A university laboratory studies how a slime mould's own rhythms can steer a machine. The living cell stays in a dish on an optical bench, where a computer reads its six arms and shines light back on them. The laboratory needs the body for this cell: a tethered six-legged walking robot with one command for each leg. The legs point outward 60° apart. The robot must report the light level in each leg's direction, and an overhead camera must be able to follow its position and heading.

The cell is slow, so runs last several hours on a smooth, dry indoor floor. The maker is a small laboratory workshop that does sheet and bench work. It has no moulding tools, and one technician builds and repairs the robots with hand tools.

The bench offers 5 V at 6 A for motion, a separate 5 V for sensing, 12 V for logic, one RS232 line and six 5 V pulse-counting inputs. All of these pass through one latched 16-pole socket to IEC 60603-13, 3 A a contact, on a 1.5 m tether.

| Target or limit | Value |
|---|---|
| Yearly volume | 5 |
| Circle that holds the feet in any pose | 400 mm |
| Height, wiring included | 170 mm at most |
| Clearance under the body, legs spread | 25 mm at least |
| Mass without tether | 400 g at most |
| Worst foot load | half the weight on one sliding foot, friction 0.8 |
| Tether's end, carried by the robot | 0.3 N |
| Advance per walking cycle | 40 mm at least |
| Quickest cycle | 2 s |
| Repair | any leg or drive exchangeable with hand tools |

The designer's answer:

**One command, one leg, one motor**

The cell gives six signals, so each leg gets one motion. Two servos a leg would lift and swing separately, but they need twelve commands and add about 16 g a leg. I accept a leg that swings only outward and inward, in its own radial plane. The foot rises as it goes out, so reach and lift are tied together and some feet will slide.

I start with a mass of 290 g. With 0.3 N of tether, half the weight is (2.84 + 0.3) / 2 = 1.57 N. Friction of 0.8 adds 1.26 N along the floor, so the resultant on one foot is 2 N. Everything in the leg is sized for that.

**Why the servo does not carry the leg**

The hips lie 90 mm from the centre and the heel 107 mm from the hip. With the leg swung fully out, to 43°, the heel is 75 mm outboard of the hip and 77 mm below it. The moment at the hip is 1.57 × 75 + 1.26 × 77 = 215 N mm. A mini servo of 0.41 N m stall torque can be trusted with about a third of that for hours, 0.13 N m. A leg screwed straight to its shaft would overload it.

So I put a linkage between them. The servo's shaft sits 55 mm from the centre, its horn is 16 mm, the lever 84 mm, and the lever takes the leg 76 mm below the hip. The servo works hardest near the middle of its swing. With the horn straight down the hip moment is 202 N mm, the lever's line passes 37 mm from the hip and 13.4 mm from the shaft, and the torque is 202 / 37 × 13.4 = 73 N mm. That is a little over half the continuous rating.

The horn runs from -95° to 50° from straight down, which swings the leg from -4° to 43°. Horn and lever would come into line at 59°, and beyond that the leg would run backwards, so the controller stops 9° short. There is no hard stop on the leg, and a little past -95° the lever's tail would strike the plate, so both end angles must be set in the controller before a drive is powered.

In walking, each horn swings 45° either side of -30°, which moves a heel about 56 mm radially. At a 2 s cycle the horn peaks at 45 × 2π / 2 = 141°/s, against the servo's 400°/s.

**A hinge from a paper clip**

Each hip needs a bearing for 1 mm wire, on the edge of a thin plate. A drilled hinge block would need two small holes in line, six times over, and its own screws. A 20 mm foldback clip already has a rolled lip with a 1.2 mm bore, and it holds itself on. I use the clip with its handles removed, over a fold of 0.3 mm rubber tape that gives it grip.

At full reach the lever pulls with 215 / 24.8 = 8.7 N. The hip then pushes the clip about 6 N inward and 6 N up. The upward force presses the lip to the plate. The inward force goes into a notch 0.6 mm deep in the plate's edge, where the clip's back stops.

Loaded legs tend to spread and draw their pins out of the lip. A short crimp tube on each pin, in the lip's notch, is there to hold them; its grip on the hard wire is still to be pull-tested.

**Plate**

The plate is a laser-cut acrylic hexagon of 115 mm edge and 2 mm thickness, weighing 34,040 mm² × 2 mm × 1.18 g/cm³ = 80 g. Aluminium of that thickness would weigh 184 g and use up the mass limit. Plate and tape together are 2.6 mm, and a clip held open to 4 mm passes over them without scraping.

**Legs, levers and the knot**

A leg is two 1 mm music wires of opposite hand. They start 24 mm apart at the hip, meet 71.5 mm down, and run side by side to the toe. The triangle resists sideways load and needs no tight eye, which hard wire would not take. The worst bending is just below the joint of the two wires, 27.4 mm from the heel. With all the load on one wire it is 2 × 27.4 / 0.098 = 560 MPa, or about 510 without the tether. When the toe's tip carries the load, 32 mm away, it is at most 2 × 32 / 0.098 = 650 MPa. The wire has 2200 MPa as drawn; soft wire would yield.

Legs and levers are bent cold on simple jigs, which suits thirty of each hand a year. They are then zinc-plated and baked. The lever has a Z-bend in the horn and a hook at the leg, so it needs no fasteners. It sees at most about 3 N in compression, and buckles at π² × 206,000 × 0.049 / 84² = 14 N.

The wires are joined by a folded brass sleeve, 0.6 mm thick and 8 mm long, crimped and filled with solder. Its flag carries the lever's hook, so the pull reaches both wires. I estimate a peak of 4 MPa in the solder, which is still to be tested. A bought shrink cap covers toe and heel.

**Holding the servos**

Each servo lies against the plate's underside with a brass bracket at either end, laser-cut 1 mm sheet with two folds. The foot takes an M3 screw into a clinch nut, and an ear takes the servo's lug. With clinch nuts, nobody has to hold a nut between servos.

**Sixteen poles**

Sending six servo pulses up the tether would take 20 poles: six for servo power and return, two for sensor power and return, six pulses and six light signals. A serial servo controller on the robot replaces the pulses by one RS232 line and a 12 V feed, which makes 16. Three poles carry the servo supply and three its return, so six stalled servos draw 2 A a contact. In 22 AWG wire the loss is about 0.32 V. A 6800 µF capacitor steadies the rail.

The controller hangs under the plate's centre. Above, a 95 × 72 mm board on 8 mm standoffs carries six light-to-frequency sensors, each looking out along its leg, and a line driver for the tether. A green and a red lamp give the camera position and heading. The controller's six wires arch over the board's edge and down through a 10 mm hole. The servo leads hang in loops under the plate, and no cable crosses a moving joint.

**Building and repairing**

Studs, standoffs and controller go on the plate first, then tapes and clips. Each leg is soldered on the bench before its lever is near. Servo, brackets, horn, lever and leg are joined as one drive, because a neighbouring servo would later block the driver for the horn screw. With the plate on its back, the drive is screwed down, the leg's sides are sprung outward, and the pins slide into the lip and are crimped. The sensor board goes on next, and the plugs last.

To take a leg off, its two crimp tubes are snipped and replaced. The sensor board covers a bracket screw on four of the six drives, so it must come off for those.

**Check against the brief**

- Circle: met. The toes reach 175 mm from the centre, so 351 mm with all legs out.
- Height: met, 147 mm with the legs down, to the top of the wire arch.
- Clearance: met, about 31 mm under the lowest lead with all legs out.
- Mass: met by estimate. The parts add up to about 320 g, more than the 290 g I started with, and the wiring brings it to about 330 g. Leg loads then rise by about an eighth, which wire and servo can bear.
- Foot load: met in leg wire, lever and servo. At 330 g a sliding foot bears 2.27 N: the wire sees 2.27 × 32 / 0.098 = 740 MPa of its 2200, the lever 3.5 N of 14 in compression, and the servo 82 N mm of 130. A sideways slide of 1.42 N at the heel pulls one half of a clip's lip down with about 10 N, so the clip's grip is to be tested, as are the crimp tubes on the hip pins and the solder in the sleeve, at about 4.5 MPa.
- Tether: met for connector, current and the 0.3 N, which is in the foot load.
- Advance: to be tested. I expect about 50 mm a cycle, but it depends on how the feet slide.
- Quickest cycle: met, 141°/s of 400.
- Runs of several hours: met for the servo's torque. Fatigue of the wire, creep of the solder and wear of the shrink caps aren't shown, at up to 1800 cycles an hour; a robot must walk full-length runs before release.
- Light and tracking: six directions are met. The lamps are only 7.6 mm apart, so heading accuracy is to be tested with the camera.
- Repair: met, with the sensor board removed for four drives.
- Volume: met; nothing needs a mould.

The weakest choice is the small angle between lever and leg, 19° at full reach. It keeps the linkage slim, but it raises the lever's pull to 8.7 N, or 9.8 N at 330 g.

design.py (build123d, millimetres) builds the pieces and their assembly, and ends with product, the parts list, where each made piece names the folder of its shop programs. Its other words: bodies: what moves as one, the first standing still; joins: how the copies of a body hold; joints: a tree, each at 0 in the pose drawn; flexible: thin and springy; loops: pins that close a linkage; cables: drawn only; order: each copy with the way it comes from, and how far; show: about six seconds of the product at work; set: formed after fitting; along: threaded on before the wire is fixed; carries: the load of its use; yearly: how many are made in a year; spec: the ratings, loads, sizes and flows of such a product; turn: leaves its place by turning; drives: what moves each axis; balances: it walks, flies, swims or balances. Part 1 of 2:

FILE: design.py
import math

from build123d import *


# Body frame: z = 0 is the plate's top face. A leg's frame has x outward and y along its edge of the plate.
PLATE_EDGE, PLATE_T = 115, 2
APOTHEM = PLATE_EDGE * math.cos(math.radians(30))
LEGS = range(1, 7)
FIRST_LEG, LEG_STEP = -90, 60
M2, M3, M3_CLOSE, M3_CLEAR, NUT_AF, NUT_H, LOCK_NUT_H, WASHER_D, WASHER_T = 2, 3, 3.2, 3.4, 5.5, 2.4, 4, 7, 0.5
CLINCH_D, CLINCH_H, CLINCH_HOLE, CLINCH_SHANK = 6.3, 1.5, 4.2, 0.9
TAPPING_D, TAPPING_PILOT = 2.2, 1.7

# Hinge: a foldback clip on a fold of tape; the leg turns in its lower lip
TAPE_T, TAPE_W, TAPE_TOP, TAPE_UNDER, TAPE_BEND, TAPE_CORNER = 0.3, 27, 15, 11.4, 0.3, 2
CLIP_W, CLIP_H, CLIP_T, CLIP_DISH, CLIP_BEND = 20, 8, 0.3, 0.5, 0.6
LIP_BORE, LIP_WRAP, LIP_NOTCH_W, LIP_NOTCH_Y, LIP_NOTCH_DEPTH, TOOTH_FLARE = 1.2, 295, 2.8, 3, 2.5, 0.6
SEAT_W, SEAT_DEPTH, SEAT_R = 20.6, 0.6, 0.3  # the clip's back stops in this notch of the plate's edge
TAPE_WINDOW, TAPE_SLIT = 1, 1.5  # the tape is cut back from the edge where the clip's back passes, and its lower flap is slit
LIP_R = LIP_BORE / 2 + CLIP_T
HIP_X, HIP_Z = 90, -PLATE_T - TAPE_T - LIP_R
# A loaded leg spreads with about 1 N, so a tube is crimped on each hip pin, in the lip's notch
KEEPER_D, KEEPER_L, KEEPER_PLAY, PIN_TIP = 1.6, 2, 0.1, 1.8
KEEPER_Y = LIP_NOTCH_Y + (LIP_NOTCH_W - KEEPER_L) / 2 - KEEPER_PLAY

# Leg and lever: music wire, EN 10270-1 DH, bent cold as it is drawn (2200 MPa) at an inside radius of 1.5 d or more;
# 510 MPa with half the robot on one sliding foot
# A leg is two wires of opposite hand, which lie side by side from the knot to the toe
WIRE_D, WIRE_BEND, WIRE_CHAMFER = 1, 2, 0.2
LEG_BASE, THROAT, KNEE_AT, ANKLE = 24, 71.5, 76, 81.5
SHIN, SHIN_ANGLE, TOE, TOE_ANGLE = 26, 5, 12, 80
# Knot: a sleeve crimped round both wires and sweated full of solder, which bears 2 MPa in walking and 4 at worst; its flag takes the lever
KNOT_L, KNOT_T, KNOT_WRAP = 8, 0.6, 180
KNOT_FLAP, KNEE_OFFSET, KNEE_HOLE, FLAG_R = 1.4, 2.5, 1.2, 1.8  # the flap that closes the sleeve, and the flag's outline
FLAG_Y = -WIRE_D - KNOT_T / 2
LEVER = 84  # from the horn's hole to the flag's, alike on all six legs
LEVER_Y = FLAG_Y + WIRE_BEND
HORN_STEP, LEVER_TAIL = 6.5, 3  # a Z-bend in the horn and a hook in the flag, each ending in a straight tail
HORN_TAIL = 2  # the Z-bend's tail is the shorter one, and clears the plate with the horn swung right in
TAIL_BEND = 2.5  # the wide bend that threads through the horn: it needs a hole of 1.22 in the 1.8 arm
SLEEVE_UP, SLEEVE_T = 4, 0.2  # the sleeve covers toe and heel, and ends so far up the shin

# Servo: z is its shaft, z = 0 the case's top, x points to its motor
SERVO_L, SERVO_W, SERVO_H, SERVO_R = 30, 13, 29, 1
SHAFT_X, SHAFT_Z, SHAFT_INSET, SERVO_Y = 55, -PLATE_T - SERVO_W / 2, 7, 5
CASE_MID = SERVO_L / 2 - SHAFT_INSET
LUG_Z, LUG_T, LUG_SPAN, LUG_HOLES, LUG_HOLE_D, LUG_SLOT = -5, 2, 41, 36, 2.4, 1
BOSS_D, BOSS_H, WALL, DECK_Z, SEAMS, SEAM_W = 9, 2.2, 1, -10, (-10, -25), 0.3
JOURNAL_D, SPLINE_D, SPLINE_ROOT, SPLINE_TEETH, SPLINE_TOP, PLAY = 5, 4.8, 4.4, 20, 6, 0.1
MOTOR_X, MOTOR_D, MOTOR_L, GEARS_W, GEAR_STAGES, GEAR_GAP = 15, 10, 13, 10, 4, 0.4
POT_D, POT_L, POT_SHAFT_D, SERVO_BOARD = 9, 5, 1.5, (23, 9, 1)
POT_TAGS, POT_TAG_L, POT_WIRE_D, POT_WIRE_BEND = [(-2, y) for y in (-2.5, 0, 2.5)], 1.5, 0.8, 2.5
CASE_SCREWS, CASE_SCREW_HEAD, CASE_POST = (26.4, 9.4), 2, 2.6
LEAD_D, CORE_D, LEAD_Z, LEAD_BEND = 2.4, 1.1, -26, 8
GROMMET_D, GROMMET_TIP, GROMMET_L, GROMMET_NECK, GROMMET_BORE = 4.6, 3.6, 3, 3.4, 2.6
HORN_R, HORN_HOLES, HORN_HOLE_D, HORN_HUB_D, HORN_TIP_D = 16, (7, 10, 13, 16), 1.3, 8, 4.5
HORN_FOOT, HORN_TOP, HORN_T, HORN_SEAT, LEAD_IN = 2.6, 8.2, 1.8, 7, 0.3
# The horn stops 9 degrees short of its dead centre with the lever, and swings the leg from -4 to 43 degrees.
# What is left of the servo's 180 degrees lets the controller trim a horn by more than half a tooth of its spline.
HORN_RANGE, SERVO_STALL, SERVO_RATED, SERVO_SPEED = (-95, 50), 0.41, 0.13, 400

# A brass bracket at each end of a servo: the foot lies flat on the plate, the upright on the case's end, and the ear carries the lug
BRACKET_T, BRACKET_W, BRACKET_BEND, FOOT_L, FOOT_HOLE, FOOT_CORNER = 1, 10, 1, 10.5, 6, 2
UPRIGHT_SLOT_W, UPRIGHT_SLOT_L = 3, 4
EAR_START, EAR_ROOT, EAR_END, EAR_TOP, EAR_H, EAR_CORNER = 0.2, 2.5, 8, 3, 9.5, 1
EAR_Y = -BRACKET_W / 2 - BRACKET_BEND - BRACKET_T
EAR_HOLE = Vector((LUG_HOLES - SERVO_L) / 2, EAR_Y, -SERVO_W / 2)
BRACKET_AT = {side: Pos(SHAFT_X + CASE_MID + side * SERVO_L / 2, SERVO_Y - LUG_Z - EAR_Y, -PLATE_T) for side in (1, -1)}

# Sensor board; its parts stand on the grid of holes, placed as (pitches, pitches, degrees)
BOARD_L, BOARD_W, BOARD_T, BOARD_R, BOARD_TURN = 95, 72, 1.6, 1.5, -30
PITCH, GRID, GRID_HOLE, PAD_ROOM = 2.54, (16, 13), 1, 2
CORNER_HOLES, BOARD_SCREWS, BOARD_HOLE = (87, 64), (24 * PITCH, 14 * PITCH), 3.2
STANDOFF_H, LEAD_OUT, POST = 8, BOARD_T + 1, 0.64
SENSOR_AT = [(i, j, FIRST_LEG + LEG_STEP * k - BOARD_TURN + 90)  # each looks out along its leg
             for k, (i, j) in enumerate([(11, -12), (16, 0), (11, 12), (-11, 12), (-16, 0), (-11, -12)])]
BYPASS_AT = [(10.5, -10, 0), (14, -0.5, 90), (11.5, 10, 180), (-10.5, 10, 180), (-14, 0.5, 270), (-11.5, -10, 0), (-9.5, -5, 180)]
DRIVER_AT, HEADER_AT, RESERVOIR_AT = (-8.5, 0.5, 180), (-0.5, -6.5, 0), (7, 8.5, 0)
GREEN_AT, RED_AT, RESISTOR_AT = (-0.5, 0, 0), (-0.5, 3, 0), [(4, 0, 0), (4, 3, 0)]
POWER_AT, SIGNAL_AT = (7, 12.25, 0), [(-1.5, 13, 0), (-6.5, 13, 0)]
POWER_PITCH, POWER_POST, POWER_HOLE = 3.96, 1.14, 1.7  # JST VH
SENSOR_PINS = [(k * PITCH, 0) for k in (-1, 0, 1)]
TWO_PINS = [(-PITCH / 2, 0), (PITCH / 2, 0)]
RESISTOR_PINS = [(-2 * PITCH, 0), (2 * PITCH, 0)]
RESERVOIR_PINS = [(0, -1.5 * PITCH), (0, 1.5 * PITCH)]
POWER_PINS = [(-POWER_PITCH / 2, 0), (POWER_PITCH / 2, 0)]
DRIVER_PINS = [(side * 1.5 * PITCH, side * (k - 4.5) * PITCH) for side in (-1, 1) for k in range(10)]
HEADER_PINS = [((3.5 - k) * PITCH, row * PITCH / 2) for k in range(8) for row in (1, -1)]
HEADER_H, HEADER_MOUTH, HEADER_FRONT, HEADER_FLOOR = 8.5, (25.5, 6.4), -10.7, -4.2  # IEC 60603-13, for the 16-pole socket of 24.9 x 6.1
LATCH_PIN_AT, LATCH_PIN_D, LATCH_PIN_SUNK = (15.5, -6.5), 1.6, 0.4
RESERVOIR_D, RESERVOIR_L, RESERVOIR_LEAD = 16, 31.5, 4.5
SENSOR_H, SENSOR_BODY, BYPASS_D, BYPASS_Z = 16.5, (4.6, 1.8, 4.8), 5.5, 6.5
GREEN_LIFT, RED_LIFT = 6.7, 2.5
PLUG_SEAT, PLUG_TOP, POST_TOP, WIRE_SEAT, CONTACT_GRIP = 3.2, 16.5, 11, 2, 0.04
POWER_WIRE, SIGNAL_WIRE = 1.8, 1.2

# Servo controller, parts downward, on four screws that are nutted to the plate as studs; its wires' way through the plate
CONTROLLER_L, CONTROLLER_W, CONTROLLER_SCREWS = 53, 36, (46, 29)
CONTROLLER_Z = -PLATE_T - WASHER_T - NUT_H - BOARD_T
CHANNELS = [(-2 + k * PITCH, -6) for k in range(8)]
CHANNEL_BASE, CHANNEL_POST, SERVO_PLUG_H = 2.5, 6, 14
TERMINAL_X, TERMINAL_Y, TERMINAL_PITCH, TERMINAL_W, TERMINAL_H = -3, -14.5, 3.5, 6.4, 8
TERMINALS = [TERMINAL_X + (2.5 - k) * TERMINAL_PITCH for k in range(6)]
WIRE_HOLE, WIRE_HOLE_D = (-6, 45), 10

# Stance: each horn's angle from straight down, outward positive; three feet are on the floor
HORN_ANGLE = {1: -30, 2: 28, 3: 48, 4: -88, 5: 20, 6: 2}
STANDING = (1, 2, 4)
# Gait, about 50 mm a cycle, straight along legs 1 and 4: these swing in anti-phase, and a wave runs from one to the other down both sides.
# All six swing alike, so that each takes its turn on the floor and in the air.
GAIT_MIDDLE, GAIT_SWING, GAIT_LAG = -30, 45, (0, 60, 120, 180, 120, 60)
GAIT = [[GAIT_MIDDLE + GAIT_SWING * math.cos(math.radians(phase - lag)) for lag in GAIT_LAG] for phase in range(0, 360, 60)]

UP, DOWN = (Align.CENTER, Align.CENTER, Align.MIN), (Align.CENTER, Align.CENTER, Align.MAX)


def down(angle, length=1):
    """A step in a leg's plane, at an angle from straight down."""
    return Vector(math.sin(math.radians(angle)), 0, -math.cos(math.radians(angle))) * length


def lean(step):
    return math.degrees(math.atan2(step.X, -step.Z))


def corners(size):
    return [(sx * size[0] / 2, sy * size[1] / 2) for sx, sy in ((1, 1), (-1, 1), (-1, -1), (1, -1))]


def on_grid(at):
    return Location((at[0] * PITCH, at[1] * PITCH, 0), (0, 0, at[2]))


def edge_turn(n):
    return Rot(0, 0, FIRST_LEG + LEG_STEP * (n - 1))


HIP, SHAFT = Vector(HIP_X, 0, HIP_Z), Vector(SHAFT_X, 0, SHAFT_Z)
KNEE_PIN = Vector(-KNEE_OFFSET, 0, -KNEE_AT)
HOOK_CENTRE = Vector(0, -WIRE_BEND, WIRE_BEND - LEVER)
HEEL = down(0, ANKLE) + down(SHIN_ANGLE, SHIN)
TOE_TIP = HEEL + down(TOE_ANGLE, TOE - WIRE_D)
FLAG_ROOT = Vector(KNEE_OFFSET - WIRE_D, KNOT_L / 2)  # from the knee's hole to where the flag leaves the sleeve
FLAG_ARC = 180 - math.degrees(math.atan2(FLAG_ROOT.Y, FLAG_ROOT.X) + math.acos(FLAG_R / FLAG_ROOT.length))
BRACKET_SCREWS = [edge_turn(n) * place * Pos(side * FOOT_HOLE, 0) for n in LEGS for side, place in BRACKET_AT.items()]
STANDOFFS = [Rot(0, 0, BOARD_TURN) * Pos(*p) for p in corners(BOARD_SCREWS)]
STUDS = [Rot(0, 0, BOARD_TURN) * Pos(*p) for p in corners(CONTROLLER_SCREWS)]


# ---------------------------------------------------------------- made pieces

def plate_holes():
    """(x, y, diameter) of every hole in the plate."""
    holes = [(p, M3_CLOSE) for p in BRACKET_SCREWS] + [(p, M3_CLEAR) for p in STANDOFFS + STUDS]
    holes.append((Rot(0, 0, BOARD_TURN) * Pos(*WIRE_HOLE), WIRE_HOLE_D))
    return [(p.position.X, p.position.Y, d) for p, d in holes]


def make_plate():
    with BuildPart() as plate:
        with BuildSketch():
            RegularPolygon(PLATE_EDGE, 6)
            with PolarLocations(APOTHEM, len(LEGS), FIRST_LEG):
                RectangleRounded(2 * SEAT_DEPTH, SEAT_W, SEAT_R, mode=Mode.SUBTRACT)
            for x, y, d in plate_holes():
                with Locations((x, y)):
                    Circle(d / 2, mode=Mode.SUBTRACT)
        extrude(amount=-PLATE_T)
    return plate.part


def leg_path(hand):
    """Hip pin, one side of the triangle, shin and toe; hand is 1 for the wire on the servo's side and -1 for its twin."""
    beside = Vector(0, hand * WIRE_D / 2, 0)
    with BuildLine() as path:
        FilletPolyline((0, hand * PIN_TIP, 0), (0, hand * LEG_BASE / 2, 0),
                       *(p + beside for p in (down(0, THROAT), down(0, ANKLE), HEEL, TOE_TIP)), radius=WIRE_BEND)
    return path.wire()


def lever_path():
    """From the Z-bend in the horn, at the origin, down to the hook in the knot's flag."""
    horn = Vector(0, -HORN_STEP, 0)
    shank, tail = (HOOK_CENTRE + (0, side * WIRE_BEND, 0) for side in (1, -1))
    with BuildLine() as path:
        FilletPolyline(horn - down(0, TAIL_BEND + HORN_TAIL), horn, horn / 2, radius=TAIL_BEND)
        FilletPolyline(horn / 2, (0, 0, 0), shank, radius=WIRE_BEND)
        ThreePointArc(shank, HOOK_CENTRE + down(0, WIRE_BEND), tail)
        Line(tail, tail - down(0, LEVER_TAIL))
    return path.wire()


def bent_wire(path):
    with BuildPart() as wire:
        with BuildSketch(Plane(path @ 0, z_dir=path % 0)):
            Circle(WIRE_D / 2)
        sweep(path=path)
        chamfer([end.edge() for end in wire.faces().filter_by(GeomType.PLANE)], WIRE_CHAMFER)
    return wire.part


def make_leg():
    return bent_wire(leg_path(1))


def make_leg_twin():
    leg = make_leg()
    with BuildPart() as twin:
        mirror(leg, about=Plane.XZ)
    return twin.part


def make_lever():
    return bent_wire(lever_path())


def make_knot(wrap_angle=KNOT_WRAP):
    """A strip round the leg's two wires, which run along z. It is made as an open trough, and the crimp rolls its wing on over them."""
    middle = (WIRE_D + KNOT_T) / 2
    with BuildPart() as knot:
        with BuildSketch():
            with BuildLine():
                root = Line((-WIRE_D, FLAG_Y), (0, FLAG_Y))
                corner = JernArc(root @ 1, root % 1, middle, 90)
                floor = PolarLine(corner @ 1, WIRE_D, 90)
                wrap = JernArc(floor @ 1, floor % 1, middle, wrap_angle)
                PolarLine(wrap @ 1, KNOT_FLAP + middle * math.radians(KNOT_WRAP - wrap_angle), direction=wrap % 1)
            trace(line_width=KNOT_T)
        extrude(amount=KNOT_L / 2, both=True)
        with BuildSketch(Plane.XZ.offset(-FLAG_Y)):
            with BuildLine():
                tip = CenterArc((-KNEE_OFFSET, 0), FLAG_R, 180 - FLAG_ARC, 2 * FLAG_ARC)
                Polyline(tip @ 1, (-WIRE_D, -KNOT_L / 2), (-WIRE_D, KNOT_L / 2), tip @ 0)
            make_face()
            with Locations((-KNEE_OFFSET, 0)):
                Circle(KNEE_HOLE / 2, mode=Mode.SUBTRACT)
        extrude(amount=KNOT_T / 2, both=True)
    return knot.part


def make_outer_bracket():
    """x = 0 is the face on the servo's end, z = 0 the face on the plate; the ear is on the -y side."""
    middle, bend = BRACKET_T / 2, BRACKET_BEND + BRACKET_T / 2
    with BuildPart() as bracket:
        with BuildSketch(Plane.XZ):
            with BuildLine():
                FilletPolyline((middle, -SERVO_W), (middle, -middle), (FOOT_L, -middle), radius=bend)
            trace(line_width=BRACKET_T)
        extrude(amount=BRACKET_W / 2, both=True)
        fillet(bracket.edges().filter_by(Axis.Z).group_by(Axis.X)[-1], FOOT_CORNER)
        with BuildSketch(Plane.YZ):
            with Locations((0, -SERVO_W)):
                SlotOverall(2 * UPRIGHT_SLOT_L, UPRIGHT_SLOT_W, rotation=90)
        extrude(amount=BRACKET_T, mode=Mode.SUBTRACT)
        # the ear, folded down from the foot's edge
        with BuildSketch(Plane.YZ.offset(EAR_ROOT)):
            with BuildLine():
                FilletPolyline((0, -middle), (EAR_Y + middle, -middle), (EAR_Y + middle, -EAR_TOP - EAR_CORNER), radius=bend)
            trace(line_width=BRACKET_T)
        extrude(amount=EAR_END - EAR_ROOT)
        with BuildSketch(Plane.XZ.offset(-EAR_Y)):
            with Locations((EAR_START, -EAR_H)):
                RectangleRounded(EAR_END - EAR_START, EAR_H - EAR_TOP, EAR_CORNER, align=Align.MIN)
        extrude(amount=-BRACKET_T)
        # a hole for the clinch nut, and a pilot for the lug's tapping screw
        with Locations((FOOT_HOLE, 0)):
            Hole(CLINCH_HOLE / 2, BRACKET_T)
        with Locations(Plane(EAR_HOLE, z_dir=(0, -1, 0))):
            Hole(TAPPING_PILOT / 2, BRACKET_T)
    return bracket.part


def make_inner_bracket():
    outer = make_outer_bracket()
    with BuildPart() as bracket:
        mirror(outer, about=Plane.YZ)
    return bracket.part


def make_tape():
    """Folded round the plate's edge, which lies at x = 0; z = 0 is the plate's top face."""
    top, under, web = TAPE_T / 2, -PLATE_T - TAPE_T / 2, TAPE_BEND + TAPE_T / 2
    with BuildPart() as tape:
        with BuildSketch(Plane.XZ):
            with BuildLine():
                FilletPolyline((-TAPE_TOP, top), (web, top), (web, under), (-TAPE_UNDER, under), radius=TAPE_BEND + TAPE_T / 2)
            trace(line_width=TAPE_T)
        extrude(amount=TAPE_W / 2, both=True)
        ends = tape.edges().filter_by(Axis.Z).group_by(Axis.X)
        fillet(ends[0] + ends[1], TAPE_CORNER)
        Box(2 * TAPE_WINDOW, SEAT_W, CLIP_H, mode=Mode.SUBTRACT)
        with Locations((0, 0, under)):
            Box(2 * TAPE_TOP, TAPE_SLIT, PLATE_T, mode=Mode.SUBTRACT)
    return tape.part


def board_holes():
    """(x, y, diameter): the fixing holes, those of the power header and the sensors, and the grid wherever it clears these."""
    spots = lambda place, pins: [tuple((on_grid(place) * Pos(*p)).position)[:2] for p in pins]
    large = [(x, y, BOARD_HOLE) for x, y in corners(CORNER_HOLES) + corners(BOARD_SCREWS)]
    large += [(x, y, POWER_HOLE) for x, y in spots(POWER_AT, POWER_PINS)]
    sensors = [(x, y, GRID_HOLE) for place in SENSOR_AT for x, y in spots(place, SENSOR_PINS)]
    grid = [(i * PITCH, j * PITCH, GRID_HOLE) for i in range(-GRID[0], GRID[0] + 1) for j in range(-GRID[1], GRID[1] + 1)]
    clears = lambda hole, others, room: all(math.dist(hole[:2], p[:2]) > room for p in others)
    return large + sensors + [h for h in grid if clears(h, large, BOARD_HOLE) and clears(h, sensors, PAD_ROOM)]


def make_sensor_board():
    with BuildPart() as board:
        with BuildSketch(mode=Mode.PRIVATE) as outline:
            RectangleRounded(BOARD_L, BOARD_W, BOARD_R)
        holes = [Wire.make_circle(d / 2, Plane((x, y, 0))) for x, y, d in board_holes()]
        extrude(Face(outline.wire(), holes), amount=BOARD_T, dir=(0, 0, 1), clean=False)
    return board.part


# ---------------------------------------------------------------- bought: hinge and foot

def make_clip():
    """Foldback clip, open on plate and tape, its handles unhooked; the origin is the middle of the plate's edge."""
    curl = LIP_R - CLIP_T / 2
    lip = Vector(HIP_X - APOTHEM, -HIP_Z - PLATE_T / 2)
    back = CLIP_T / 2 - SEAT_DEPTH
    shoulder = Vector(back + CLIP_DISH, CLIP_H / 2)
    reach = shoulder - lip
    slope = math.degrees(math.atan2(reach.Y, reach.X) + math.asin(curl / reach.length))
    with BuildPart() as clip:
        with BuildSketch(Plane.XZ):
            with BuildLine():
                upper = CenterArc(lip, curl, slope - 90, -LIP_WRAP)
                lower = CenterArc((lip.X, -lip.Y), curl, 90 - slope, LIP_WRAP)
                FilletPolyline(upper @ 0, shoulder, (back, 0), (shoulder.X, -shoulder.Y), lower @ 0, radius=CLIP_BEND)
            trace(line_width=CLIP_T)
        extrude(amount=CLIP_W / 2, both=True)
        # two notches in each lip, with a tapered tooth between them
        with BuildSketch(Plane.XY.shift_origin((lip.X, 0, 0))):
            tooth, outer = LIP_NOTCH_Y - LIP_NOTCH_W / 2, LIP_NOTCH_Y + LIP_NOTCH_W / 2
            Polygon((-LIP_NOTCH_DEPTH, tooth), (LIP_R, tooth), (LIP_NOTCH_DEPTH, tooth + TOOTH_FLARE), (LIP_NOTCH_DEPTH, outer),
                    (-LIP_NOTCH_DEPTH, outer), align=None)
            mirror(about=Plane.XZ)
        extrude(amount=CLIP_H / 2, both=True, mode=Mode.SUBTRACT)
    return clip.part


def make_keeper():
    """Crimp tube, as closed on a hip pin, which runs along y."""
    with BuildPart() as keeper:
        with BuildSketch(Plane.XZ):
            Circle(KEEPER_D / 2)
            Circle(WIRE_D / 2, mode=Mode.SUBTRACT)
        extrude(amount=KEEPER_L / 2, both=True)
    return keeper.part


def make_sleeve():
    """Shrunk over the doubled toe and the heel; x runs along the toe from the wires' ends."""
    heel = Vector(-(TOE_TIP - HEEL).length, 0, 0)
    with BuildPart() as sleeve:
        with BuildLine(mode=Mode.PRIVATE) as foot:
            FilletPolyline((0, 0, 0), heel, heel - down(90 - TOE_ANGLE + SHIN_ANGLE, SLEEVE_UP), radius=WIRE_BEND)
        for r, mode in ((WIRE_D / 2 + SLEEVE_T, Mode.ADD), (WIRE_D / 2, Mode.SUBTRACT)):
            with BuildSketch(Plane.YZ):
                SlotCenterToCenter(WIRE_D, 2 * r)
            sweep(path=foot.wire(), mode=mode)
            with BuildSketch(Plane.YZ):
                SlotCenterToCenter(WIRE_D, 2 * r)
                split(bisect_by=Plane.YZ, keep=Keep.BOTTOM)
            revolve(axis=Axis.Z, revolution_arc=180, mode=mode)
    return sleeve.part


# ---------------------------------------------------------------- bought: the servo

CASE_SCREW_AT = [(CASE_MID + x, y) for x, y in corners(CASE_SCREWS)]
ROOM_Z = DECK_Z - WALL


def make_servo_case():
    with BuildPart() as case:
        with BuildSketch():
            with Locations((CASE_MID, 0)):
                RectangleRounded(SERVO_L, SERVO_W, SERVO_R)
        extrude(amount=-SERVO_H)
        Cylinder(BOSS_D / 2, BOSS_H, align=UP)
        for z in SEAMS:
            with BuildSketch(Plane.XY.offset(z)):
                with Locations((CASE_MID, 0)):
                    Rectangle(SERVO_L + 1, SERVO_W + 1)
                    RectangleRounded(SERVO_L - SEAM_W, SERVO_W - SEAM_W, SERVO_R, mode=Mode.SUBTRACT)
            extrude(amount=-SEAM_W, mode=Mode.SUBTRACT)
        with BuildSketch(Plane.XY.offset(LUG_Z)):
            with Locations((CASE_MID, 0)):
                RectangleRounded(LUG_SPAN, SERVO_W - 2 * SERVO_R, SERVO_R)
                with GridLocations(LUG_HOLES, 0, 2, 1):
                    Circle(LUG_HOLE_D / 2, mode=Mode.SUBTRACT)
                with GridLocations(LUG_SPAN, 0, 2, 1):
                    Rectangle(LUG_SPAN - LUG_HOLES, LUG_SLOT, mode=Mode.SUBTRACT)
        extrude(amount=LUG_T)
        # gear room and motor room, with a post in each corner
        for top, bottom in ((-WALL, DECK_Z), (ROOM_Z, WALL - SERVO_H)):
            with BuildSketch(Plane.XY.offset(top)):
                with Locations((CASE_MID, 0)):
                    Rectangle(SERVO_L - 2 * WALL, SERVO_W - 2 * WALL)
                with Locations(*CASE_SCREW_AT):
                    RectangleRounded(CASE_POST, CASE_POST, 0.4, mode=Mode.SUBTRACT)
            extrude(amount=bottom - top, mode=Mode.SUBTRACT)
        with Locations((0, 0, -WALL)):
            Cylinder((JOURNAL_D + PLAY) / 2, WALL + BOSS_H, align=UP, mode=Mode.SUBTRACT)
        with Locations((0, 0, DECK_Z), (MOTOR_X, 0, DECK_Z)):
            Cylinder(2, WALL, align=DOWN, mode=Mode.SUBTRACT)
        # the sunk heads of the four screws that hold its three sections together
        with Locations(*((x, y, -SERVO_H) for x, y in CASE_SCREW_AT)):
            Cylinder(CASE_SCREW_HEAD / 2 + 2 * PLAY, WALL - 2 * PLAY, align=UP, mode=Mode.SUBTRACT)
            Cylinder(CASE_SCREW_HEAD / 2, WALL, align=UP)
            for turn in (0, 90):
                Box(1.4, 0.3, 0.5, rotation=(0, 0, turn), align=UP, mode=Mode.SUBTRACT)
        with Locations(Location((-SHAFT_INSET, 0, LEAD_Z), (0, 90, 0))):
            Cylinder(GROMMET_NECK / 2, WALL, align=UP, mode=Mode.SUBTRACT)
    return case.part


def spline_outline():
    return [tuple(Vector((SPLINE_ROOT if k % 2 else SPLINE_D) / 2, 0).rotate(Axis.Z, 180 * k / SPLINE_TEETH))[:2] for k in range(2 * SPLINE_TEETH)]


def make_servo_output():
    """Journal and spline, with the potentiometer's shaft."""
    with BuildPart() as output:
        with Locations((0, 0, DECK_Z + PLAY)):
            Cylinder(JOURNAL_D / 2, HORN_FOOT - DECK_Z - 2 * PLAY, align=UP)
            Cylinder(POT_SHAFT_D / 2, WALL + POT_L - 1, align=DOWN)
        with BuildSketch():
            Polygon(*spline_outline(), align=None)
        extrude(amount=SPLINE_TOP)
        with Locations((0, 0, SPLINE_TOP)):
            CounterSinkHole(M2 / 2, M2 / 2 + LEAD_IN, SPLINE_TOP, 90)
    return output.part


def make_servo_gears():
    """The room that the gears take, from the motor to the output, with the gaps between their stages."""
    with BuildPart() as gears:
        with BuildSketch(Plane.XY.offset(DECK_Z)):
            with Locations((MOTOR_X / 2, 0)):
                SlotCenterToCenter(MOTOR_X, GEARS_W)
            Circle((JOURNAL_D + PLAY) / 2, mode=Mode.SUBTRACT)
        extrude(amount=-WALL - DECK_Z)
        for stage in range(1, GEAR_STAGES):
            with BuildSketch(Plane.XY.offset(DECK_Z - (WALL + DECK_Z) * stage / GEAR_STAGES)):
                with Locations((MOTOR_X / 2, 0)):
                    Rectangle(SERVO_L, SERVO_W)
                    SlotCenterToCenter(MOTOR_X, JOURNAL_D + 2 * WALL, mode=Mode.SUBTRACT)
            extrude(amount=GEAR_GAP / 2, both=True, mode=Mode.SUBTRACT)
    return gears.part


def make_servo_grommet():
    """Where the lead leaves the case; z = 0 is the case's end."""
    with BuildPart() as grommet:
        Cone(GROMMET_D / 2, GROMMET_TIP / 2, GROMMET_L, align=UP)
        Cylinder(GROMMET_NECK / 2, WALL, align=DOWN)
        Hole(GROMMET_BORE / 2)
    return grommet.part


def make_servo_motor():
    """The can, hanging from z = 0, with its two tags."""
    with BuildPart() as motor:
        Cylinder(MOTOR_D / 2, MOTOR_L, align=DOWN)
        chamfer(motor.edges().filter_by(GeomType.CIRCLE), 0.4)
        Cylinder(2, WALL, align=UP)
        with Locations((0, 0, -MOTOR_L)), GridLocations(0, 6, 1, 2):
            Box(1.2, 0.4, ROOM_Z - MOTOR_L - LEAD_Z - SERVO_BOARD[2] / 2, align=DOWN)
    return motor.part


def make_servo_potentiometer():
    with BuildPart() as pot:
        Cylinder(POT_D / 2, POT_L, align=DOWN)
        Cylinder(2, WALL, align=UP)
        with Locations(*((x, y, -POT_L) for x, y in POT_TAGS)):
            Cylinder(0.35, POT_TAG_L, align=DOWN)
        with Locations((0, 0, WALL)):
            Cylinder((POT_SHAFT_D + PLAY / 2) / 2, POT_L, align=DOWN, mode=Mode.SUBTRACT)
    return pot.part


def make_servo_board():
    with BuildPart() as board:
        Box(*SERVO_BOARD)
        with Locations((-4, 0, SERVO_BOARD[2] / 2)):
            Box(5, 4, 1.5, align=UP)
        with Locations((2, 2, -SERVO_BOARD[2] / 2), (2, -2, -SERVO_BOARD[2] / 2), (7, 0, -SERVO_BOARD[2] / 2)):
            Box(2.9, 1.5, 1.1, align=DOWN)
    return board.part


def make_horn():
    """Single-arm horn on the 20-tooth servo spline; the arm points to -y."""
    with BuildPart() as horn:
        with BuildSketch(Plane.XY.offset(HORN_TOP)):
            taper = math.degrees(math.asin((HORN_HUB_D - HORN_TIP_D) / 2 / HORN_R))
            with BuildLine():
                hub = CenterArc((0, 0), HORN_HUB_D / 2, -taper, 180 + 2 * taper)
                tip = CenterArc((0, -HORN_R), HORN_TIP_D / 2, 180 + taper, 180 - 2 * taper)
                Line(hub @ 1, tip @ 0)
                Line(tip @ 1, hub @ 0)
            make_face()
            with Locations(*((0, -r) for r in HORN_HOLES)):
                Circle(HORN_HOLE_D / 2, mode=Mode.SUBTRACT)
        extrude(amount=-HORN_T)
        with Locations((0, 0, HORN_FOOT)):
            Cylinder(HORN_HUB_D / 2, HORN_TOP - HORN_T - HORN_FOOT, align=UP)
        with BuildSketch(Plane.XY.offset(HORN_FOOT)):
            Polygon(*spline_outline(), align=None)
        extrude(amount=SPLINE_TOP - HORN_FOOT, mode=Mode.SUBTRACT)
        with Locations((0, 0, HORN_FOOT)):
            Cone(SPLINE_D / 2 + LEAD_IN, SPLINE_ROOT / 2 - LEAD_IN, (SPLINE_D - SPLINE_ROOT) / 2 + 2 * LEAD_IN, align=UP, mode=Mode.SUBTRACT)
        with Locations((0, 0, HORN_TOP)):
            CounterBoreHole(M2 / 2 + PLAY, M2 + LEAD_IN, HORN_TOP - HORN_SEAT)
    return horn.part


# ---------------------------------------------------------------- bought: electronics, each standing on z = 0

def make_sensor():
    """TSL235R side-looker on long leads; it looks to -y."""
    neck = SENSOR_H - SENSOR_BODY[2]
    with BuildPart() as sensor:
        with Locations((0, 0, neck)):
            Box(*SENSOR_BODY, align=UP)
        with Locations((0, -SENSOR_BODY[1] / 2, SENSOR_H - 1.8)):
            Sphere(0.9)
        for x, _ in SENSOR_PINS:
            with BuildSketch(Plane.XZ):
                with BuildLine():
                    Polyline((x, -LEAD_OUT), (x, 2), (0.75 * x, 6), (0.75 * x, neck))
                    offset(amount=0.25)
                make_face()
            extrude(amount=0.2, both=True)
    return sensor.part


def make_bypass():
    with BuildPart() as disc:
        with Locations((0, 0, BYPASS_Z)):
            Cylinder(BYPASS_D / 2, 2, rotation=(90, 0, 0))
        fillet(disc.edges().filter_by(GeomType.CIRCLE), 0.9)
        with Locations(*((x, y, BYPASS_Z - 1) for x, y in TWO_PINS)):
            Cylinder(0.32, BYPASS_Z - 1 + LEAD_OUT, align=DOWN)
    return disc.part


def make_driver():
    """DIP-20 chip in its socket."""
    with BuildPart() as driver:
        Box(4 * PITCH, 10 * PITCH, 3.5, align=UP)
        with Locations((0, 0, 3.5)):
            Box(6.4, 24.4, 4, align=UP)
        with Locations((0, 12.2, 7.5)):
            Cylinder(1, 1, align=DOWN, mode=Mode.SUBTRACT)
        with Locations(*((0.93 * x, y, 3.5) for x, y in DRIVER_PINS)):
            Box(0.9, 1.4, 2.4, align=UP)
        with Locations(*DRIVER_PINS):
            Cylinder(0.25, LEAD_OUT, align=DOWN)
    return driver.part


def make_header():
    """Right-angle latched header; its mouth opens to -y."""
    side = HEADER_MOUTH[0] / 2
    with BuildPart() as header:
        with BuildSketch():
            Polygon((0, 2.5), (0, HEADER_FRONT), (side, HEADER_FRONT), (side, -14.2), (16.4, -14.2), (19.8, -4.6), (19.8, 2.5), align=None)
            mirror(about=Plane.YZ)
        extrude(amount=HEADER_H)
        with BuildSketch(Plane.XY.offset(HEADER_H / 2)):
            Polygon((13, -14), (13.9, -19.8), (11.8, -20), (12.4, -21.4), (16.6, -23.8), (17.2, -23), (15.8, -19), (16, -14), align=None)
            mirror(about=Plane.YZ)
        extrude(amount=2.2, both=True)
        with Locations(*((hand * LATCH_PIN_AT[0], LATCH_PIN_AT[1], HEADER_H) for hand in (1, -1))):
            Hole(LATCH_PIN_D / 2, LATCH_PIN_SUNK)
        with BuildSketch(Plane.XZ.offset(-HEADER_FLOOR)):
            with Locations((0, HEADER_H / 2)):
                Rectangle(*HEADER_MOUTH)
            with Locations((0, HEADER_H)):
                Rectangle(4.4, 4)
        extrude(amount=HEADER_FLOOR - HEADER_FRONT, mode=Mode.SUBTRACT)
        with Locations(*((x, HEADER_FLOOR - 3, HEADER_H / 2 + y) for x, y in HEADER_PINS)):
            Box(POST, 6, POST)
        with Locations(*HEADER_PINS):
            Box(POST, POST, LEAD_OUT, align=DOWN)
    return header.part


def make_reservoir():
    """Electrolytic capacitor lying toward -x, its leads bent down."""
    with BuildPart() as can:
        with BuildSketch(Plane.YZ.offset(-RESERVOIR_LEAD)):
            with Locations((0, RESERVOIR_D / 2)):
                Circle(RESERVOIR_D / 2)
        extrude(amount=-RESERVOIR_L)
        fillet(can.edges().filter_by(GeomType.CIRCLE), 1)
        with Locations(Location((-RESERVOIR_LEAD - 3, 0, RESERVOIR_D / 2), (0, 90, 0))):
            Torus(RESERVOIR_D / 2 + 0.6, 1.2, mode=Mode.SUBTRACT)
        for x, y in RESERVOIR_PINS:
            with BuildLine():
                FilletPolyline((x, y, -LEAD_OUT), (x, y, RESERVOIR_D / 2), (-RESERVOIR_LEAD - 1, y, RESERVOIR_D / 2), radius=1.5)
            with BuildSketch(Plane((x, y, -LEAD_OUT))):
                Circle(0.4)
            sweep()
    return can.part


def lamp(d, height, lift):
    with BuildPart() as led:
        with Locations((0, 0, lift)):
            Cylinder(d / 2, height, align=UP)
            fillet(led.edges().sort_by(Axis.Z)[-1], d / 2 - 0.1)
            Cylinder(d / 2 + 0.4, 1, align=UP)
            with Locations(*TWO_PINS):
                Box(0.5, 0.5, lift + LEAD_OUT, align=DOWN)
    return led.part


def make_green_lamp():
    return lamp(5, 8.6, GREEN_LIFT)


def make_red_lamp():
    return lamp(3, 5.2, RED_LIFT)


def make_resistor():
    (left, _), (right, _), r = *RESISTOR_PINS, 1.2
    with BuildPart() as resistor:
        with Locations((0, 0, r)):
            Cylinder(r, 6.3, rotation=(0, 90, 0))
        fillet(resistor.edges().filter_by(GeomType.CIRCLE), 0.6)
        with BuildLine():
            FilletPolyline((left, 0, -LEAD_OUT), (left, 0, r), (right, 0, r), (right, 0, -LEAD_OUT), radius=0.8)
        with BuildSketch(Plane((left, 0, -LEAD_OUT))):
            Circle(0.3)
        sweep()
    return resistor.part


def pin_header(pins, post, width, front, back):
    """Two posts on a base, with a wall toward -y that keys the plug."""
    with BuildPart() as header:
        with Locations((0, (back - front) / 2)):
            Box(width, front + back, PLUG_SEAT, align=UP)
        with Locations((0, -front - 0.5)):
            Box(0.6 * width, 1, POST_TOP - 1.5, align=UP)
        with Locations(*((x, y, -LEAD_OUT) for x, y in pins)):
            Box(post, post, POST_TOP + LEAD_OUT, align=UP)
    return header.part


def plug(pins, post, width, front, back, wire):
    with BuildPart() as housing:
        with Locations((0, (back - front) / 2, PLUG_SEAT)):
            Box(width, front + back, PLUG_TOP - PLUG_SEAT, align=UP)
        chamfer(housing.edges().group_by(Axis.Z)[0], 0.3)
        with Locations(*((side * (0.3 * width + 0.5), -front - 0.4, PLUG_SEAT + 1) for side in (1, -1))):
            Box(0.7, 0.8, POST_TOP - PLUG_SEAT, align=UP)
        with Locations(*pins):
            Box(post - CONTACT_GRIP, post - CONTACT_GRIP, POST_TOP + 0.5, align=UP, mode=Mode.SUBTRACT)
        with Locations(*((x, y, PLUG_TOP) for x, y in pins)):
            Hole(wire / 2 + 0.2, WIRE_SEAT)
    return housing.part


POWER_SHELL = (POWER_PINS, POWER_POST, 7.9, 2.4, 4.4)  # JST VH, 2 poles
SIGNAL_SHELL = (TWO_PINS, POST, 5.1, 1.9, 2.8)  # Molex KK 254, 2 poles


def make_power_header():
    return pin_header(*POWER_SHELL)


def make_power_plug():
    return plug(*POWER_SHELL, POWER_WIRE)


def make_signal_header():
    return pin_header(*SIGNAL_SHELL)


def make_signal_plug():
    return plug(*SIGNAL_SHELL, SIGNAL_WIRE)


def make_controller():
    """Eight-channel serial servo controller."""
    # processor, regulator, serial jack, servo pins and terminals
    with BuildPart() as controller:
        with BuildSketch():
            RectangleRounded(CONTROLLER_L, CONTROLLER_W, BOARD_R)
            with Locations(*corners(CONTROLLER_SCREWS)):
                Circle(BOARD_HOLE / 2, mode=Mode.SUBTRACT)
        extrude(amount=-BOARD_T)
        with Locations((3, 8)):
            Box(23, 7.6, 4, align=UP)
        with Locations((21, 3), (-13, 13), (21.5, -3)):
            Cylinder(2.4, 6, align=UP)
        with Locations((-20, 0)):
            Box(13, 12, 10, align=UP)
        with Locations((-23, 0, 5)):
            Box(10, 9.8, 7, mode=Mode.SUBTRACT)
        with Locations(*CHANNELS):
            Box(PITCH, 3 * PITCH, CHANNEL_BASE, align=UP)
            with GridLocations(0, PITCH, 1, 3):
                Box(POST, POST, CHANNEL_BASE + CHANNEL_POST, align=UP)
        with Locations((TERMINAL_X, TERMINAL_Y)):
            Box(len(TERMINALS) * TERMINAL_PITCH, TERMINAL_W, TERMINAL_H, align=UP)
        with Locations(*(Location((x, TERMINAL_Y - TERMINAL_W / 2, TERMINAL_H / 2), (90, 0, 0)) for x in TERMINALS)):
            Hole(1.2, WIRE_SEAT)
        with Locations(*((x, TERMINAL_Y, TERMINAL_H) for x in TERMINALS)):
            Hole(1.3, 1)
    return controller.part


def make_servo_plug():
    with BuildPart() as housing:
        Box(2.5, 3 * PITCH, SERVO_PLUG_H, align=UP)
        chamfer(housing.edges().filter_by(Axis.Z).group_by(Axis.X)[0], 0.5)
        with GridLocations(0, PITCH, 1, 3):
            Box(POST - CONTACT_GRIP, POST - CONTACT_GRIP, CHANNEL_POST + 0.5, align=UP, mode=Mode.SUBTRACT)
    return housing.part


# ---------------------------------------------------------------- bought: fasteners

def pan_screw(d, length, head_d, head_h, pointed=False):
    """ISO 7045, cross recess; pointed, a tapping screw."""
    tip_r, tip_l = (0.09 * d, 0.8 * d) if pointed else (0.38 * d, 0.12 * d)
    with BuildPart() as screw:
        with BuildSketch(Plane.XZ):
            with BuildLine():
                Polyline((0.29 * head_d, head_h), (0, head_h), (0, -length), (tip_r, -length), (d / 2, tip_l - length),
                         (d / 2, 0), (head_d / 2, 0), (head_d / 2, 0.42 * head_h))
                RadiusArc((head_d / 2, 0.42 * head_h), (0.29 * head_d, head_h), -0.4 * head_d)
            make_face()
        revolve()
        for plane in (Plane.XZ, Plane.YZ):
            with BuildSketch(plane):
                Polygon((-d / 2, head_h), (-d / 6, 0.3 * head_h), (d / 6, 0.3 * head_h), (d / 2, head_h), align=None)
            extrude(amount=0.11 * d, both=True, mode=Mode.SUBTRACT)
    return screw.part


def make_screw():
    return pan_screw(M3, 6, 5.6, 2.4)


def make_bracket_screw():
    return pan_screw(M3, 8, 5.6, 2.4)


def make_controller_screw():
    return pan_screw(M3, 12, 5.6, 2.4)


def make_horn_screw():
    return pan_screw(M2, 5, 4, 1.6)


def make_lug_screw():
    return pan_screw(TAPPING_D, 6.5, 4.2, 1.8, pointed=True)


def tapped_hexagon(height):
    with BuildPart() as hexagon:
        Cylinder(0.58 * NUT_AF, height, align=UP)
        chamfer(hexagon.edges().filter_by(GeomType.CIRCLE), 0.4)
        with BuildSketch():
            RegularPolygon(NUT_AF / 2, 6, major_radius=False)
        extrude(amount=height, mode=Mode.INTERSECT)
        Hole(M3 / 2)
    return hexagon.part


def make_nut():
    return tapped_hexagon(NUT_H)


def make_lock_nut():
    """ISO 10511: a hexagon, and a collar round the nylon ring."""
    with BuildPart() as nut:
        add(tapped_hexagon(NUT_H))
        Cylinder(2.6, LOCK_NUT_H, align=UP)
        chamfer(nut.edges().group_by(Axis.Z)[-1], 0.4)
        Hole(M3 / 2)
    return nut.part


def make_clinch_nut():
    with BuildPart() as nut:
        Cylinder(CLINCH_D / 2, CLINCH_H, align=UP)
        Cylinder(CLINCH_HOLE / 2, CLINCH_SHANK, align=DOWN)
        Hole(M3 / 2)
    return nut.part


def make_standoff():
    return tapped_hexagon(STANDOFF_H)


def make_washer():
    with BuildPart() as washer:
        Cylinder(WASHER_D / 2, WASHER_T, align=UP)
        Hole(BOARD_HOLE / 2)
    return washer.part


# ---------------------------------------------------------------- the linkages and the stance

def linkage(horn_angle):
    """The horn's pin, the knee's pin and the leg's angle, in the leg's frame."""
    crank = SHAFT + down(horn_angle, HORN_R)
    span, arm = (crank - HIP).length, KNEE_PIN.length
    swing = lean(crank - HIP) + math.degrees(math.acos((span ** 2 + arm ** 2 - LEVER ** 2) / (2 * span * arm)))
    return crank, HIP + down(swing, arm), swing - lean(KNEE_PIN)


CRANK, KNEE, SWING = ({n: linkage(HORN_ANGLE[n])[k] for n in LEGS} for k in range(3))


def leg_on_body(n):
    return edge_turn(n) * Pos(HIP) * Rot(0, -SWING[n], 0)


def stance():
    """Where the body lies when the standing legs rest on the floor, each on its heel or its toe."""
    half_turn = (TOE_ANGLE - SHIN_ANGLE) / 2
    heel = HEEL + down(SHIN_ANGLE + half_turn + 90, WIRE_BEND / math.cos(math.radians(half_turn)))
    sole = [heel + down(a - 90, WIRE_BEND) for a in range(SHIN_ANGLE, TOE_ANGLE + 1, 5)] + [TOE_TIP]
    sole = [p + (0, hand * WIRE_D / 2, 0) for p in sole for hand in (1, -1)]
    up = Vector(0, 0, 1)
    for _ in range(4):
        a, b, c = (min(((leg_on_body(n) * Pos(p)).position for p in sole), key=up.dot) for n in STANDING)
        up = (b - a).cross(c - a).normalized()
    return Plane(up * (up.dot(a) - WIRE_D / 2 - SLEEVE_T), x_dir=Vector(0, 1, 0).cross(up), z_dir=up).location.inverse()


BODY = stance()
EDGE = {n: BODY * edge_turn(n) for n in LEGS}
SERVO = {n: EDGE[n] * Pos(SHAFT_X, SERVO_Y, SHAFT_Z) * Rot(90, 0, 0) for n in LEGS}
HORN = {n: SERVO[n] * Rot(0, 0, HORN_ANGLE[n]) for n in LEGS}
LEG = {n: BODY * leg_on_body(n) for n in LEGS}
LINK = {n: EDGE[n] * Pos(CRANK[n] + (0, LEVER_Y, 0)) * Rot(0, -lean(KNEE[n] - CRANK[n]), 0) for n in LEGS}
BOARD = BODY * Rot(0, 0, BOARD_TURN) * Pos(0, 0, STANDOFF_H + BOARD_T)
CONTROLLER = BODY * Rot(0, 0, BOARD_TURN) * Pos(0, 0, CONTROLLER_Z) * Rot(180, 0, 0)
TOE_FRAME = Pos(TOE_TIP) * Rot(0, 90 - TOE_ANGLE, 0)


# ---------------------------------------------------------------- wiring

# Each servo's lead: its channel, and the corners of its loop under the body
LEAD_LOOPS = {
    1: (2, [(-8, -8, -41), (7, -23, -48), (29, -33, -42)]),
    2: (5, [(28, -6, -27), (35, 6, -14)]),
    3: (3, [(15, 19, -37), (17, 40, -25)]),
    4: (0, [(-8, 16, -34), (-19, 26, -16)]),
    5: (1, [(-9, -6, -33), (-17, -5, -22), (-36, -4, -16)]),
    6: (4, [(-9, -24, -43), (10, -26, -33), (5, -24, -14), (-13, -28, -14)]),
}
# Where the six supply wires lie in the plate's hole
BUNDLE = [(3.4, 1.6), (1.9, -0.6), (0.1, -1.6), (-1.3, -1.6), (-2.7, -0.4), (-3.6, 1.6)]


def at(frame, point=(0, 0, 0)):
    return [round(c, 3) for c in (frame * Pos(Vector(point))).position]


def toward(frame, direction):
    return [round(c, 5) for c in (frame * Pos(Vector(direction))).position - frame.position]


def stations(points, radius, step):
    """Places and directions along a wire that is bent round the given corners."""
    path = Wire(FilletPolyline(*points, radius=radius).edges())
    count = math.ceil(path.length / step)
    return [(path @ (k / count), path % (k / count)) for k in range(count + 1)]


def cable(d, colour, frame, way):
    return {"d": d, "finish": f"{colour} plastic", "through": [["body", at(frame, p), toward(frame, heading)] for p, heading in way]}


def servo_lead(n):
    """Ground, supply and pulse cores, from the plug's three contacts to the board in the servo."""
    channel, loop = LEAD_LOOPS[n]
    socket = BODY.inverse() * CONTROLLER * Pos(*CHANNELS[channel], CHANNEL_BASE + SERVO_PLUG_H)
    servo = BODY.inverse() * SERVO[n] * Pos(0, 0, LEAD_Z)
    way = stations([socket.position, (socket * Pos(0, 0, 2 * LEAD_BEND)).position, *loop, (servo * Pos(-SHAFT_INSET - LEAD_BEND - 3, 0)).position,
                    (servo * Pos(CASE_MID - SERVO_BOARD[0] / 2, 0)).position], LEAD_BEND, 3.5)
    row = Vector(toward(socket, (0, 1, 0)))
    for k, colour in zip((-1, 0, 1), ("#4a2418", "#a82018", "#a8401c")):
        side, core = row.rotate(Axis.Z, 90 - 120 * k), []
        for i, (p, heading) in enumerate(way):
            side = (side - heading * side.dot(heading)).normalized()
            spread = (1, 0.75, 0.25, 0)[min(i, 3)]
            core.append(p + row * k * PITCH * spread + side * (LEAD_D - CORE_D) / 2 * (1 - spread))
        headings = [way[0][1], *((c - a).normalized() for a, c in zip(core, core[2:])), way[-1][1]]
        yield cable(CORE_D, colour, BODY, zip(core, headings))


def potentiometer_wires(n):
    """Inside the clear case, from the potentiometer's three tags to the servo's board."""
    top, bottom, bend = ROOM_Z - POT_L - POT_TAG_L, LEAD_Z + SERVO_BOARD[2] / 2, POT_WIRE_BEND
    for (x, y), colour in zip(POT_TAGS, ("#a82018", "white", "black")):
        yield cable(POT_WIRE_D, colour, SERVO[n], stations([(x, y, top), (x, y, top - bend), (CASE_MID, y, bottom + bend), (CASE_MID, y, bottom)], bend, 1.5))


def supply_wire(k):
    """From a plug on the sensor board, over its edge and through the plate to the controller's terminal."""
    place, pins, d = [(POWER_AT, POWER_PINS, POWER_WIRE), *((p, TWO_PINS, SIGNAL_WIRE) for p in SIGNAL_AT)][k // 2]
    start = (on_grid(place) * Pos(*pins[1 - k % 2], -WIRE_SEAT + PLUG_TOP)).position
    hole = Vector(*WIRE_HOLE) + Vector(*BUNDLE[k])
    plate, bend = -STANDOFF_H - BOARD_T, 3.3 * d
    crown, low = PLUG_TOP + bend + 0.5, plate + CONTROLLER_Z - TERMINAL_H / 2
    mouth = -TERMINAL_Y + TERMINAL_W / 2
    points = [start, (start.X, start.Y, crown), (hole.X, hole.Y, crown), (hole.X, hole.Y, low),
              (TERMINALS[k], mouth + 8, low), (TERMINALS[k], mouth - WIRE_SEAT, low)]
    return cable(d, "black" if k % 2 else "#e0b81e" if k else "#d02838", BOARD, stations(points, bend, 3))

if __name__ == "__main__":
    plate, tape, clip, outer_bracket, inner_bracket = (make() for make in (make_plate, make_tape, make_clip, make_outer_bracket, make_inner_bracket))
    leg, leg_twin, knot, keeper, sleeve, lever = (make() for make in (make_leg, make_leg_twin, make_knot, make_keeper, make_sleeve, make_lever))
    case, output, gears, motor, potentiometer, servo_board, grommet, horn = (make() for make in (
        make_servo_case, make_servo_output, make_servo_gears, make_servo_motor,
        make_servo_potentiometer, make_servo_board, make_servo_grommet, make_horn))
    sensor, bypass, resistor, signal_header, signal_plug, servo_plug = (make() for make in (
        make_sensor, make_bypass, make_resistor, make_signal_header, make_signal_plug, make_servo_plug))
    screw, bracket_screw, controller_screw, horn_screw, lug_screw = (make() for make in (
        make_screw, make_bracket_screw, make_controller_screw, make_horn_screw, make_lug_screw))
    nut, lock_nut, clinch_nut, washer, standoff = (make() for make in (make_nut, make_lock_nut, make_clinch_nut, make_washer, make_standoff))
    over = Rot(180, 0, 0)
    assembly = Compound(children=[
        BODY * plate,  # Plate-1
        *[EDGE[n] * Pos(APOTHEM, 0) * tape for n in LEGS],  # Clip tape
        *[EDGE[n] * Pos(APOTHEM, 0, -PLATE_T / 2) * clip for n in LEGS],  # Hinge clip
        *[LEG[n] * leg for n in LEGS],  # Leg
        *[LEG[n] * leg_twin for n in LEGS],  # Leg twin
        *[LEG[n] * Pos(0, 0, -KNEE_AT) * knot for n in LEGS],  # Knot
        *[LEG[n] * Pos(0, hand * KEEPER_Y) * keeper for n in LEGS for hand in (1, -1)],  # Hip keeper
        *[LEG[n] * TOE_FRAME * sleeve for n in LEGS],  # Toe sleeve
        *[LINK[n] * lever for n in LEGS],  # Lever
        *[SERVO[n] * case for n in LEGS],  # Servo case
        *[HORN[n] * output for n in LEGS],  # Servo output
        *[SERVO[n] * gears for n in LEGS],  # Servo gears
        *[SERVO[n] * Pos(MOTOR_X, 0, ROOM_Z) * motor for n in LEGS],  # Servo motor
        *[SERVO[n] * Pos(0, 0, ROOM_Z) * potentiometer for n in LEGS],  # Servo potentiometer
        *[SERVO[n] * Pos(CASE_MID, 0, LEAD_Z) * servo_board for n in LEGS],  # Servo board
        *[SERVO[n] * Pos(-SHAFT_INSET, 0, LEAD_Z) * Rot(0, -90, 0) * grommet for n in LEGS],  # Servo grommet
        *[HORN[n] * horn for n in LEGS],  # Horn
        *[HORN[n] * Pos(0, 0, HORN_SEAT) * horn_screw for n in LEGS],  # Horn screw
        *[EDGE[n] * BRACKET_AT[1] * outer_bracket for n in LEGS],  # Outer bracket
        *[EDGE[n] * BRACKET_AT[-1] * inner_bracket for n in LEGS],  # Inner bracket
        *[SERVO[n] * Pos(CASE_MID + side * LUG_HOLES / 2, 0, LUG_Z + LUG_T) * lug_screw for n in LEGS for side in (1, -1)],  # Lug screw
        *[BODY * p * Pos(0, 0, -BRACKET_T) * over * clinch_nut for p in BRACKET_SCREWS],  # Clinch nut
        *[BODY * p * Pos(0, 0, PLATE_T + WASHER_T) * bracket_screw for p in BRACKET_SCREWS],  # Bracket screw
        *[BODY * p * standoff for p in STANDOFFS],  # Standoff
        *[BODY * p * Pos(0, 0, -PLATE_T) * over * washer for p in STANDOFFS],  # Washer
        *[BODY * p * Pos(0, 0, -PLATE_T - WASHER_T) * over * screw for p in STANDOFFS],  # Screw
        *[BOARD * Pos(*p) * washer for p in corners(BOARD_SCREWS)],  # Washer
        *[BOARD * Pos(*p, WASHER_T) * screw for p in corners(BOARD_SCREWS)],  # Screw
        BOARD * Pos(0, 0, -BOARD_T) * make_sensor_board(),  # Sensor board-1
        *[BOARD * on_grid(p) * sensor for p in SENSOR_AT],  # Light sensor
        *[BOARD * on_grid(p) * bypass for p in BYPASS_AT],  # Bypass capacitor
        *[BOARD * on_grid(p) * resistor for p in RESISTOR_AT],  # Resistor
        BOARD * on_grid(DRIVER_AT) * make_driver(),  # Line driver-1
        BOARD * on_grid(HEADER_AT) * make_header(),  # Tether header-1
        BOARD * on_grid(RESERVOIR_AT) * make_reservoir(),  # Reservoir capacitor-1
        BOARD * on_grid(GREEN_AT) * make_green_lamp(),  # Green LED-1
        BOARD * on_grid(RED_AT) * make_red_lamp(),  # Red LED-1
        BOARD * on_grid(POWER_AT) * make_power_header(),  # Power header-1
        BOARD * on_grid(POWER_AT) * make_power_plug(),  # Power plug-1
        *[BOARD * on_grid(p) * signal_header for p in SIGNAL_AT],  # Signal header
        *[BOARD * on_grid(p) * signal_plug for p in SIGNAL_AT],  # Signal plug
        CONTROLLER * make_controller(),  # Servo controller-1
        *[BODY * p * controller_screw for p in STUDS],  # Controller screw
        *[BODY * p * Pos(0, 0, -PLATE_T) * over * washer for p in STUDS],  # Washer
        *[BODY * p * Pos(0, 0, -PLATE_T - WASHER_T) * over * nut for p in STUDS],  # Nut
        *[BODY * p * Pos(0, 0, CONTROLLER_Z) * over * lock_nut for p in STUDS],  # Lock nut
        *[BODY * p * Pos(0, 0, PLATE_T) * washer for p in BRACKET_SCREWS],  # Washer
        *[CONTROLLER * Pos(*CHANNELS[LEAD_LOOPS[n][0]], CHANNEL_BASE) * servo_plug for n in LEGS],  # Servo plug
    ])


def copies(name, first, last=None):
    return [f"{name}-{k}" for k in range(first, (last or first) + 1)]


def share(name, n, each=1):
    """The copies of a piece that belong to leg n."""
    return copies(name, each * (n - 1) + 1, each * n)


def put(names, frame, direction, travel):
    return {"put": names, "from": toward(frame, direction), "travel": travel}


def horns(*angles):
    return {f"servo {n}": round(angle - HORN_ANGLE[n], 1) for n, angle in zip(LEGS, angles)}


SERVO_UNIT = "mini servo 30 x 13 x 29, 4.8 V, 0.41 N m and 1 A stalled"
SERVO_PARTS = ("case", "output", "gears", "motor", "potentiometer", "board", "grommet")
SOLDERED = [*copies("Resistor", 1, 2), "Line driver-1", "Tether header-1", "Red LED-1", "Green LED-1", *copies("Bypass capacitor", 1, 7),
            "Power header-1", *copies("Signal header", 1, 2), *copies("Light sensor", 1, 6), "Reservoir capacitor-1"]
BRACKETS, LEG_WIRES = ("Outer bracket", "Inner bracket"), ("Leg", "Leg twin")
TETHER_N, FOOT_N = 0.3, 2  # the tether's end; half the robot on one foot, with the floor's friction
ACROSS, ABOVE, BELOW = (0, -1, 0), (0, 0, 1), (0, 0, -1)

product = {
    "name": "Slime-mould controlled hexapod robot",
    "yearly": 5,
    "pieces": {
        "Plate": {"folder": "plate", "material": "acrylic", "finish": "clear"},
        "Clip tape": {"folder": "tape", "material": "rubber", "finish": "#cfe6e2 plastic"},  # gives the clip its grip
        "Leg": {"folder": "leg", "material": "spring steel", "finish": "zinc steel", "flexible": True},
        "Leg twin": {"folder": "leg_twin", "material": "spring steel", "finish": "zinc steel", "flexible": True},
        "Lever": {"folder": "lever", "material": "spring steel", "finish": "zinc steel"},
        "Knot": {"folder": "knot", "material": "brass C260", "finish": "tin", "set": True},
        "Outer bracket": {"folder": "outer_bracket", "material": "brass C260", "finish": "brass"},
        "Inner bracket": {"folder": "inner_bracket", "material": "brass C260", "finish": "brass"},
        "Sensor board": {"folder": "board", "material": "FR4", "finish": "#d9a23a plastic"},
        "Hinge clip": {"bought": "foldback clip 20 mm, nickel plated; put on by its two handles, which are then unhooked", "material": "spring steel",
                       "finish": "chrome", "grams": 1.7},
        "Hip keeper": {"bought": "crimp tube 1.7 x 2, bore 1.1, nickel-plated brass", "material": "brass", "finish": "chrome", "grams": 0.02},
        "Toe sleeve": {"bought": "heat-shrink end cap 2.4 x 16", "material": "rubber", "finish": "black rubber", "grams": 0.05},
        "Servo case": {"bought": SERVO_UNIT, "material": "PC", "finish": "#45484a clear", "grams": 5.4},
        "Servo output": {"bought": SERVO_UNIT, "material": "PA6", "finish": "white plastic", "grams": 0.3,
                         "threads": [{"male": False, "d": M2, "pitch": 0.4, "from": [0, 0, SPLINE_TOP], "to": [0, 0, 0]}]},
        "Servo gears": {"bought": SERVO_UNIT, "material": "acetal (POM)", "finish": "#c9d0c4 plastic", "grams": 0.7},
        "Servo motor": {"bought": SERVO_UNIT, "material": "steel", "finish": "zinc steel", "grams": 7},
        "Servo potentiometer": {"bought": SERVO_UNIT, "material": "PA6", "finish": "black plastic", "grams": 1.1},
        "Servo board": {"bought": SERVO_UNIT, "material": "FR4", "finish": "#18241a plastic", "grams": 1},
        "Servo grommet": {"bought": SERVO_UNIT, "material": "rubber", "finish": "black rubber", "grams": 0.04},
        "Horn": {"bought": "servo horn, single arm 16 mm, 20 teeth, plain 1.3 mm holes", "material": "PA6", "finish": "white plastic", "grams": 0.4},
        "Horn screw": {"bought": "ISO7045 M2x5"},
        # the next two have a nylon locking patch, as liquid locker crazes acrylic
        "Screw": {"bought": "ISO7045 M3x6"},
        "Bracket screw": {"bought": "ISO7045 M3x8"},
        "Lug screw": {"bought": "TAPPING 2.2x6.5"},
        "Controller screw": {"bought": "ISO7045 M3x12"},
        "Nut": {"bought": "ISO4032 M3"},
        "Lock nut": {"bought": "ISO10511 M3"},
        "Clinch nut": {"bought": "CLINCH M3"},
        "Washer": {"bought": "ISO7089 M3"},
        "Standoff": {"bought": "hexagon spacer M3 x 8, tapped through", "material": "steel", "finish": "blackened steel", "grams": 1.3,
                     "threads": [{"male": False, "d": M3, "pitch": 0.5, "from": [0, 0, 0], "to": [0, 0, STANDOFF_H]}]},
        "Light sensor": {"bought": "light-to-frequency sensor TSL235R, 5 V 2 mA", "material": "PC", "finish": "#e4ecf0 plastic", "grams": 0.15},
        "Bypass capacitor": {"bought": "ceramic disc capacitor 100 nF 50 V", "material": "ceramic", "finish": "#b5651d plastic", "grams": 0.15},
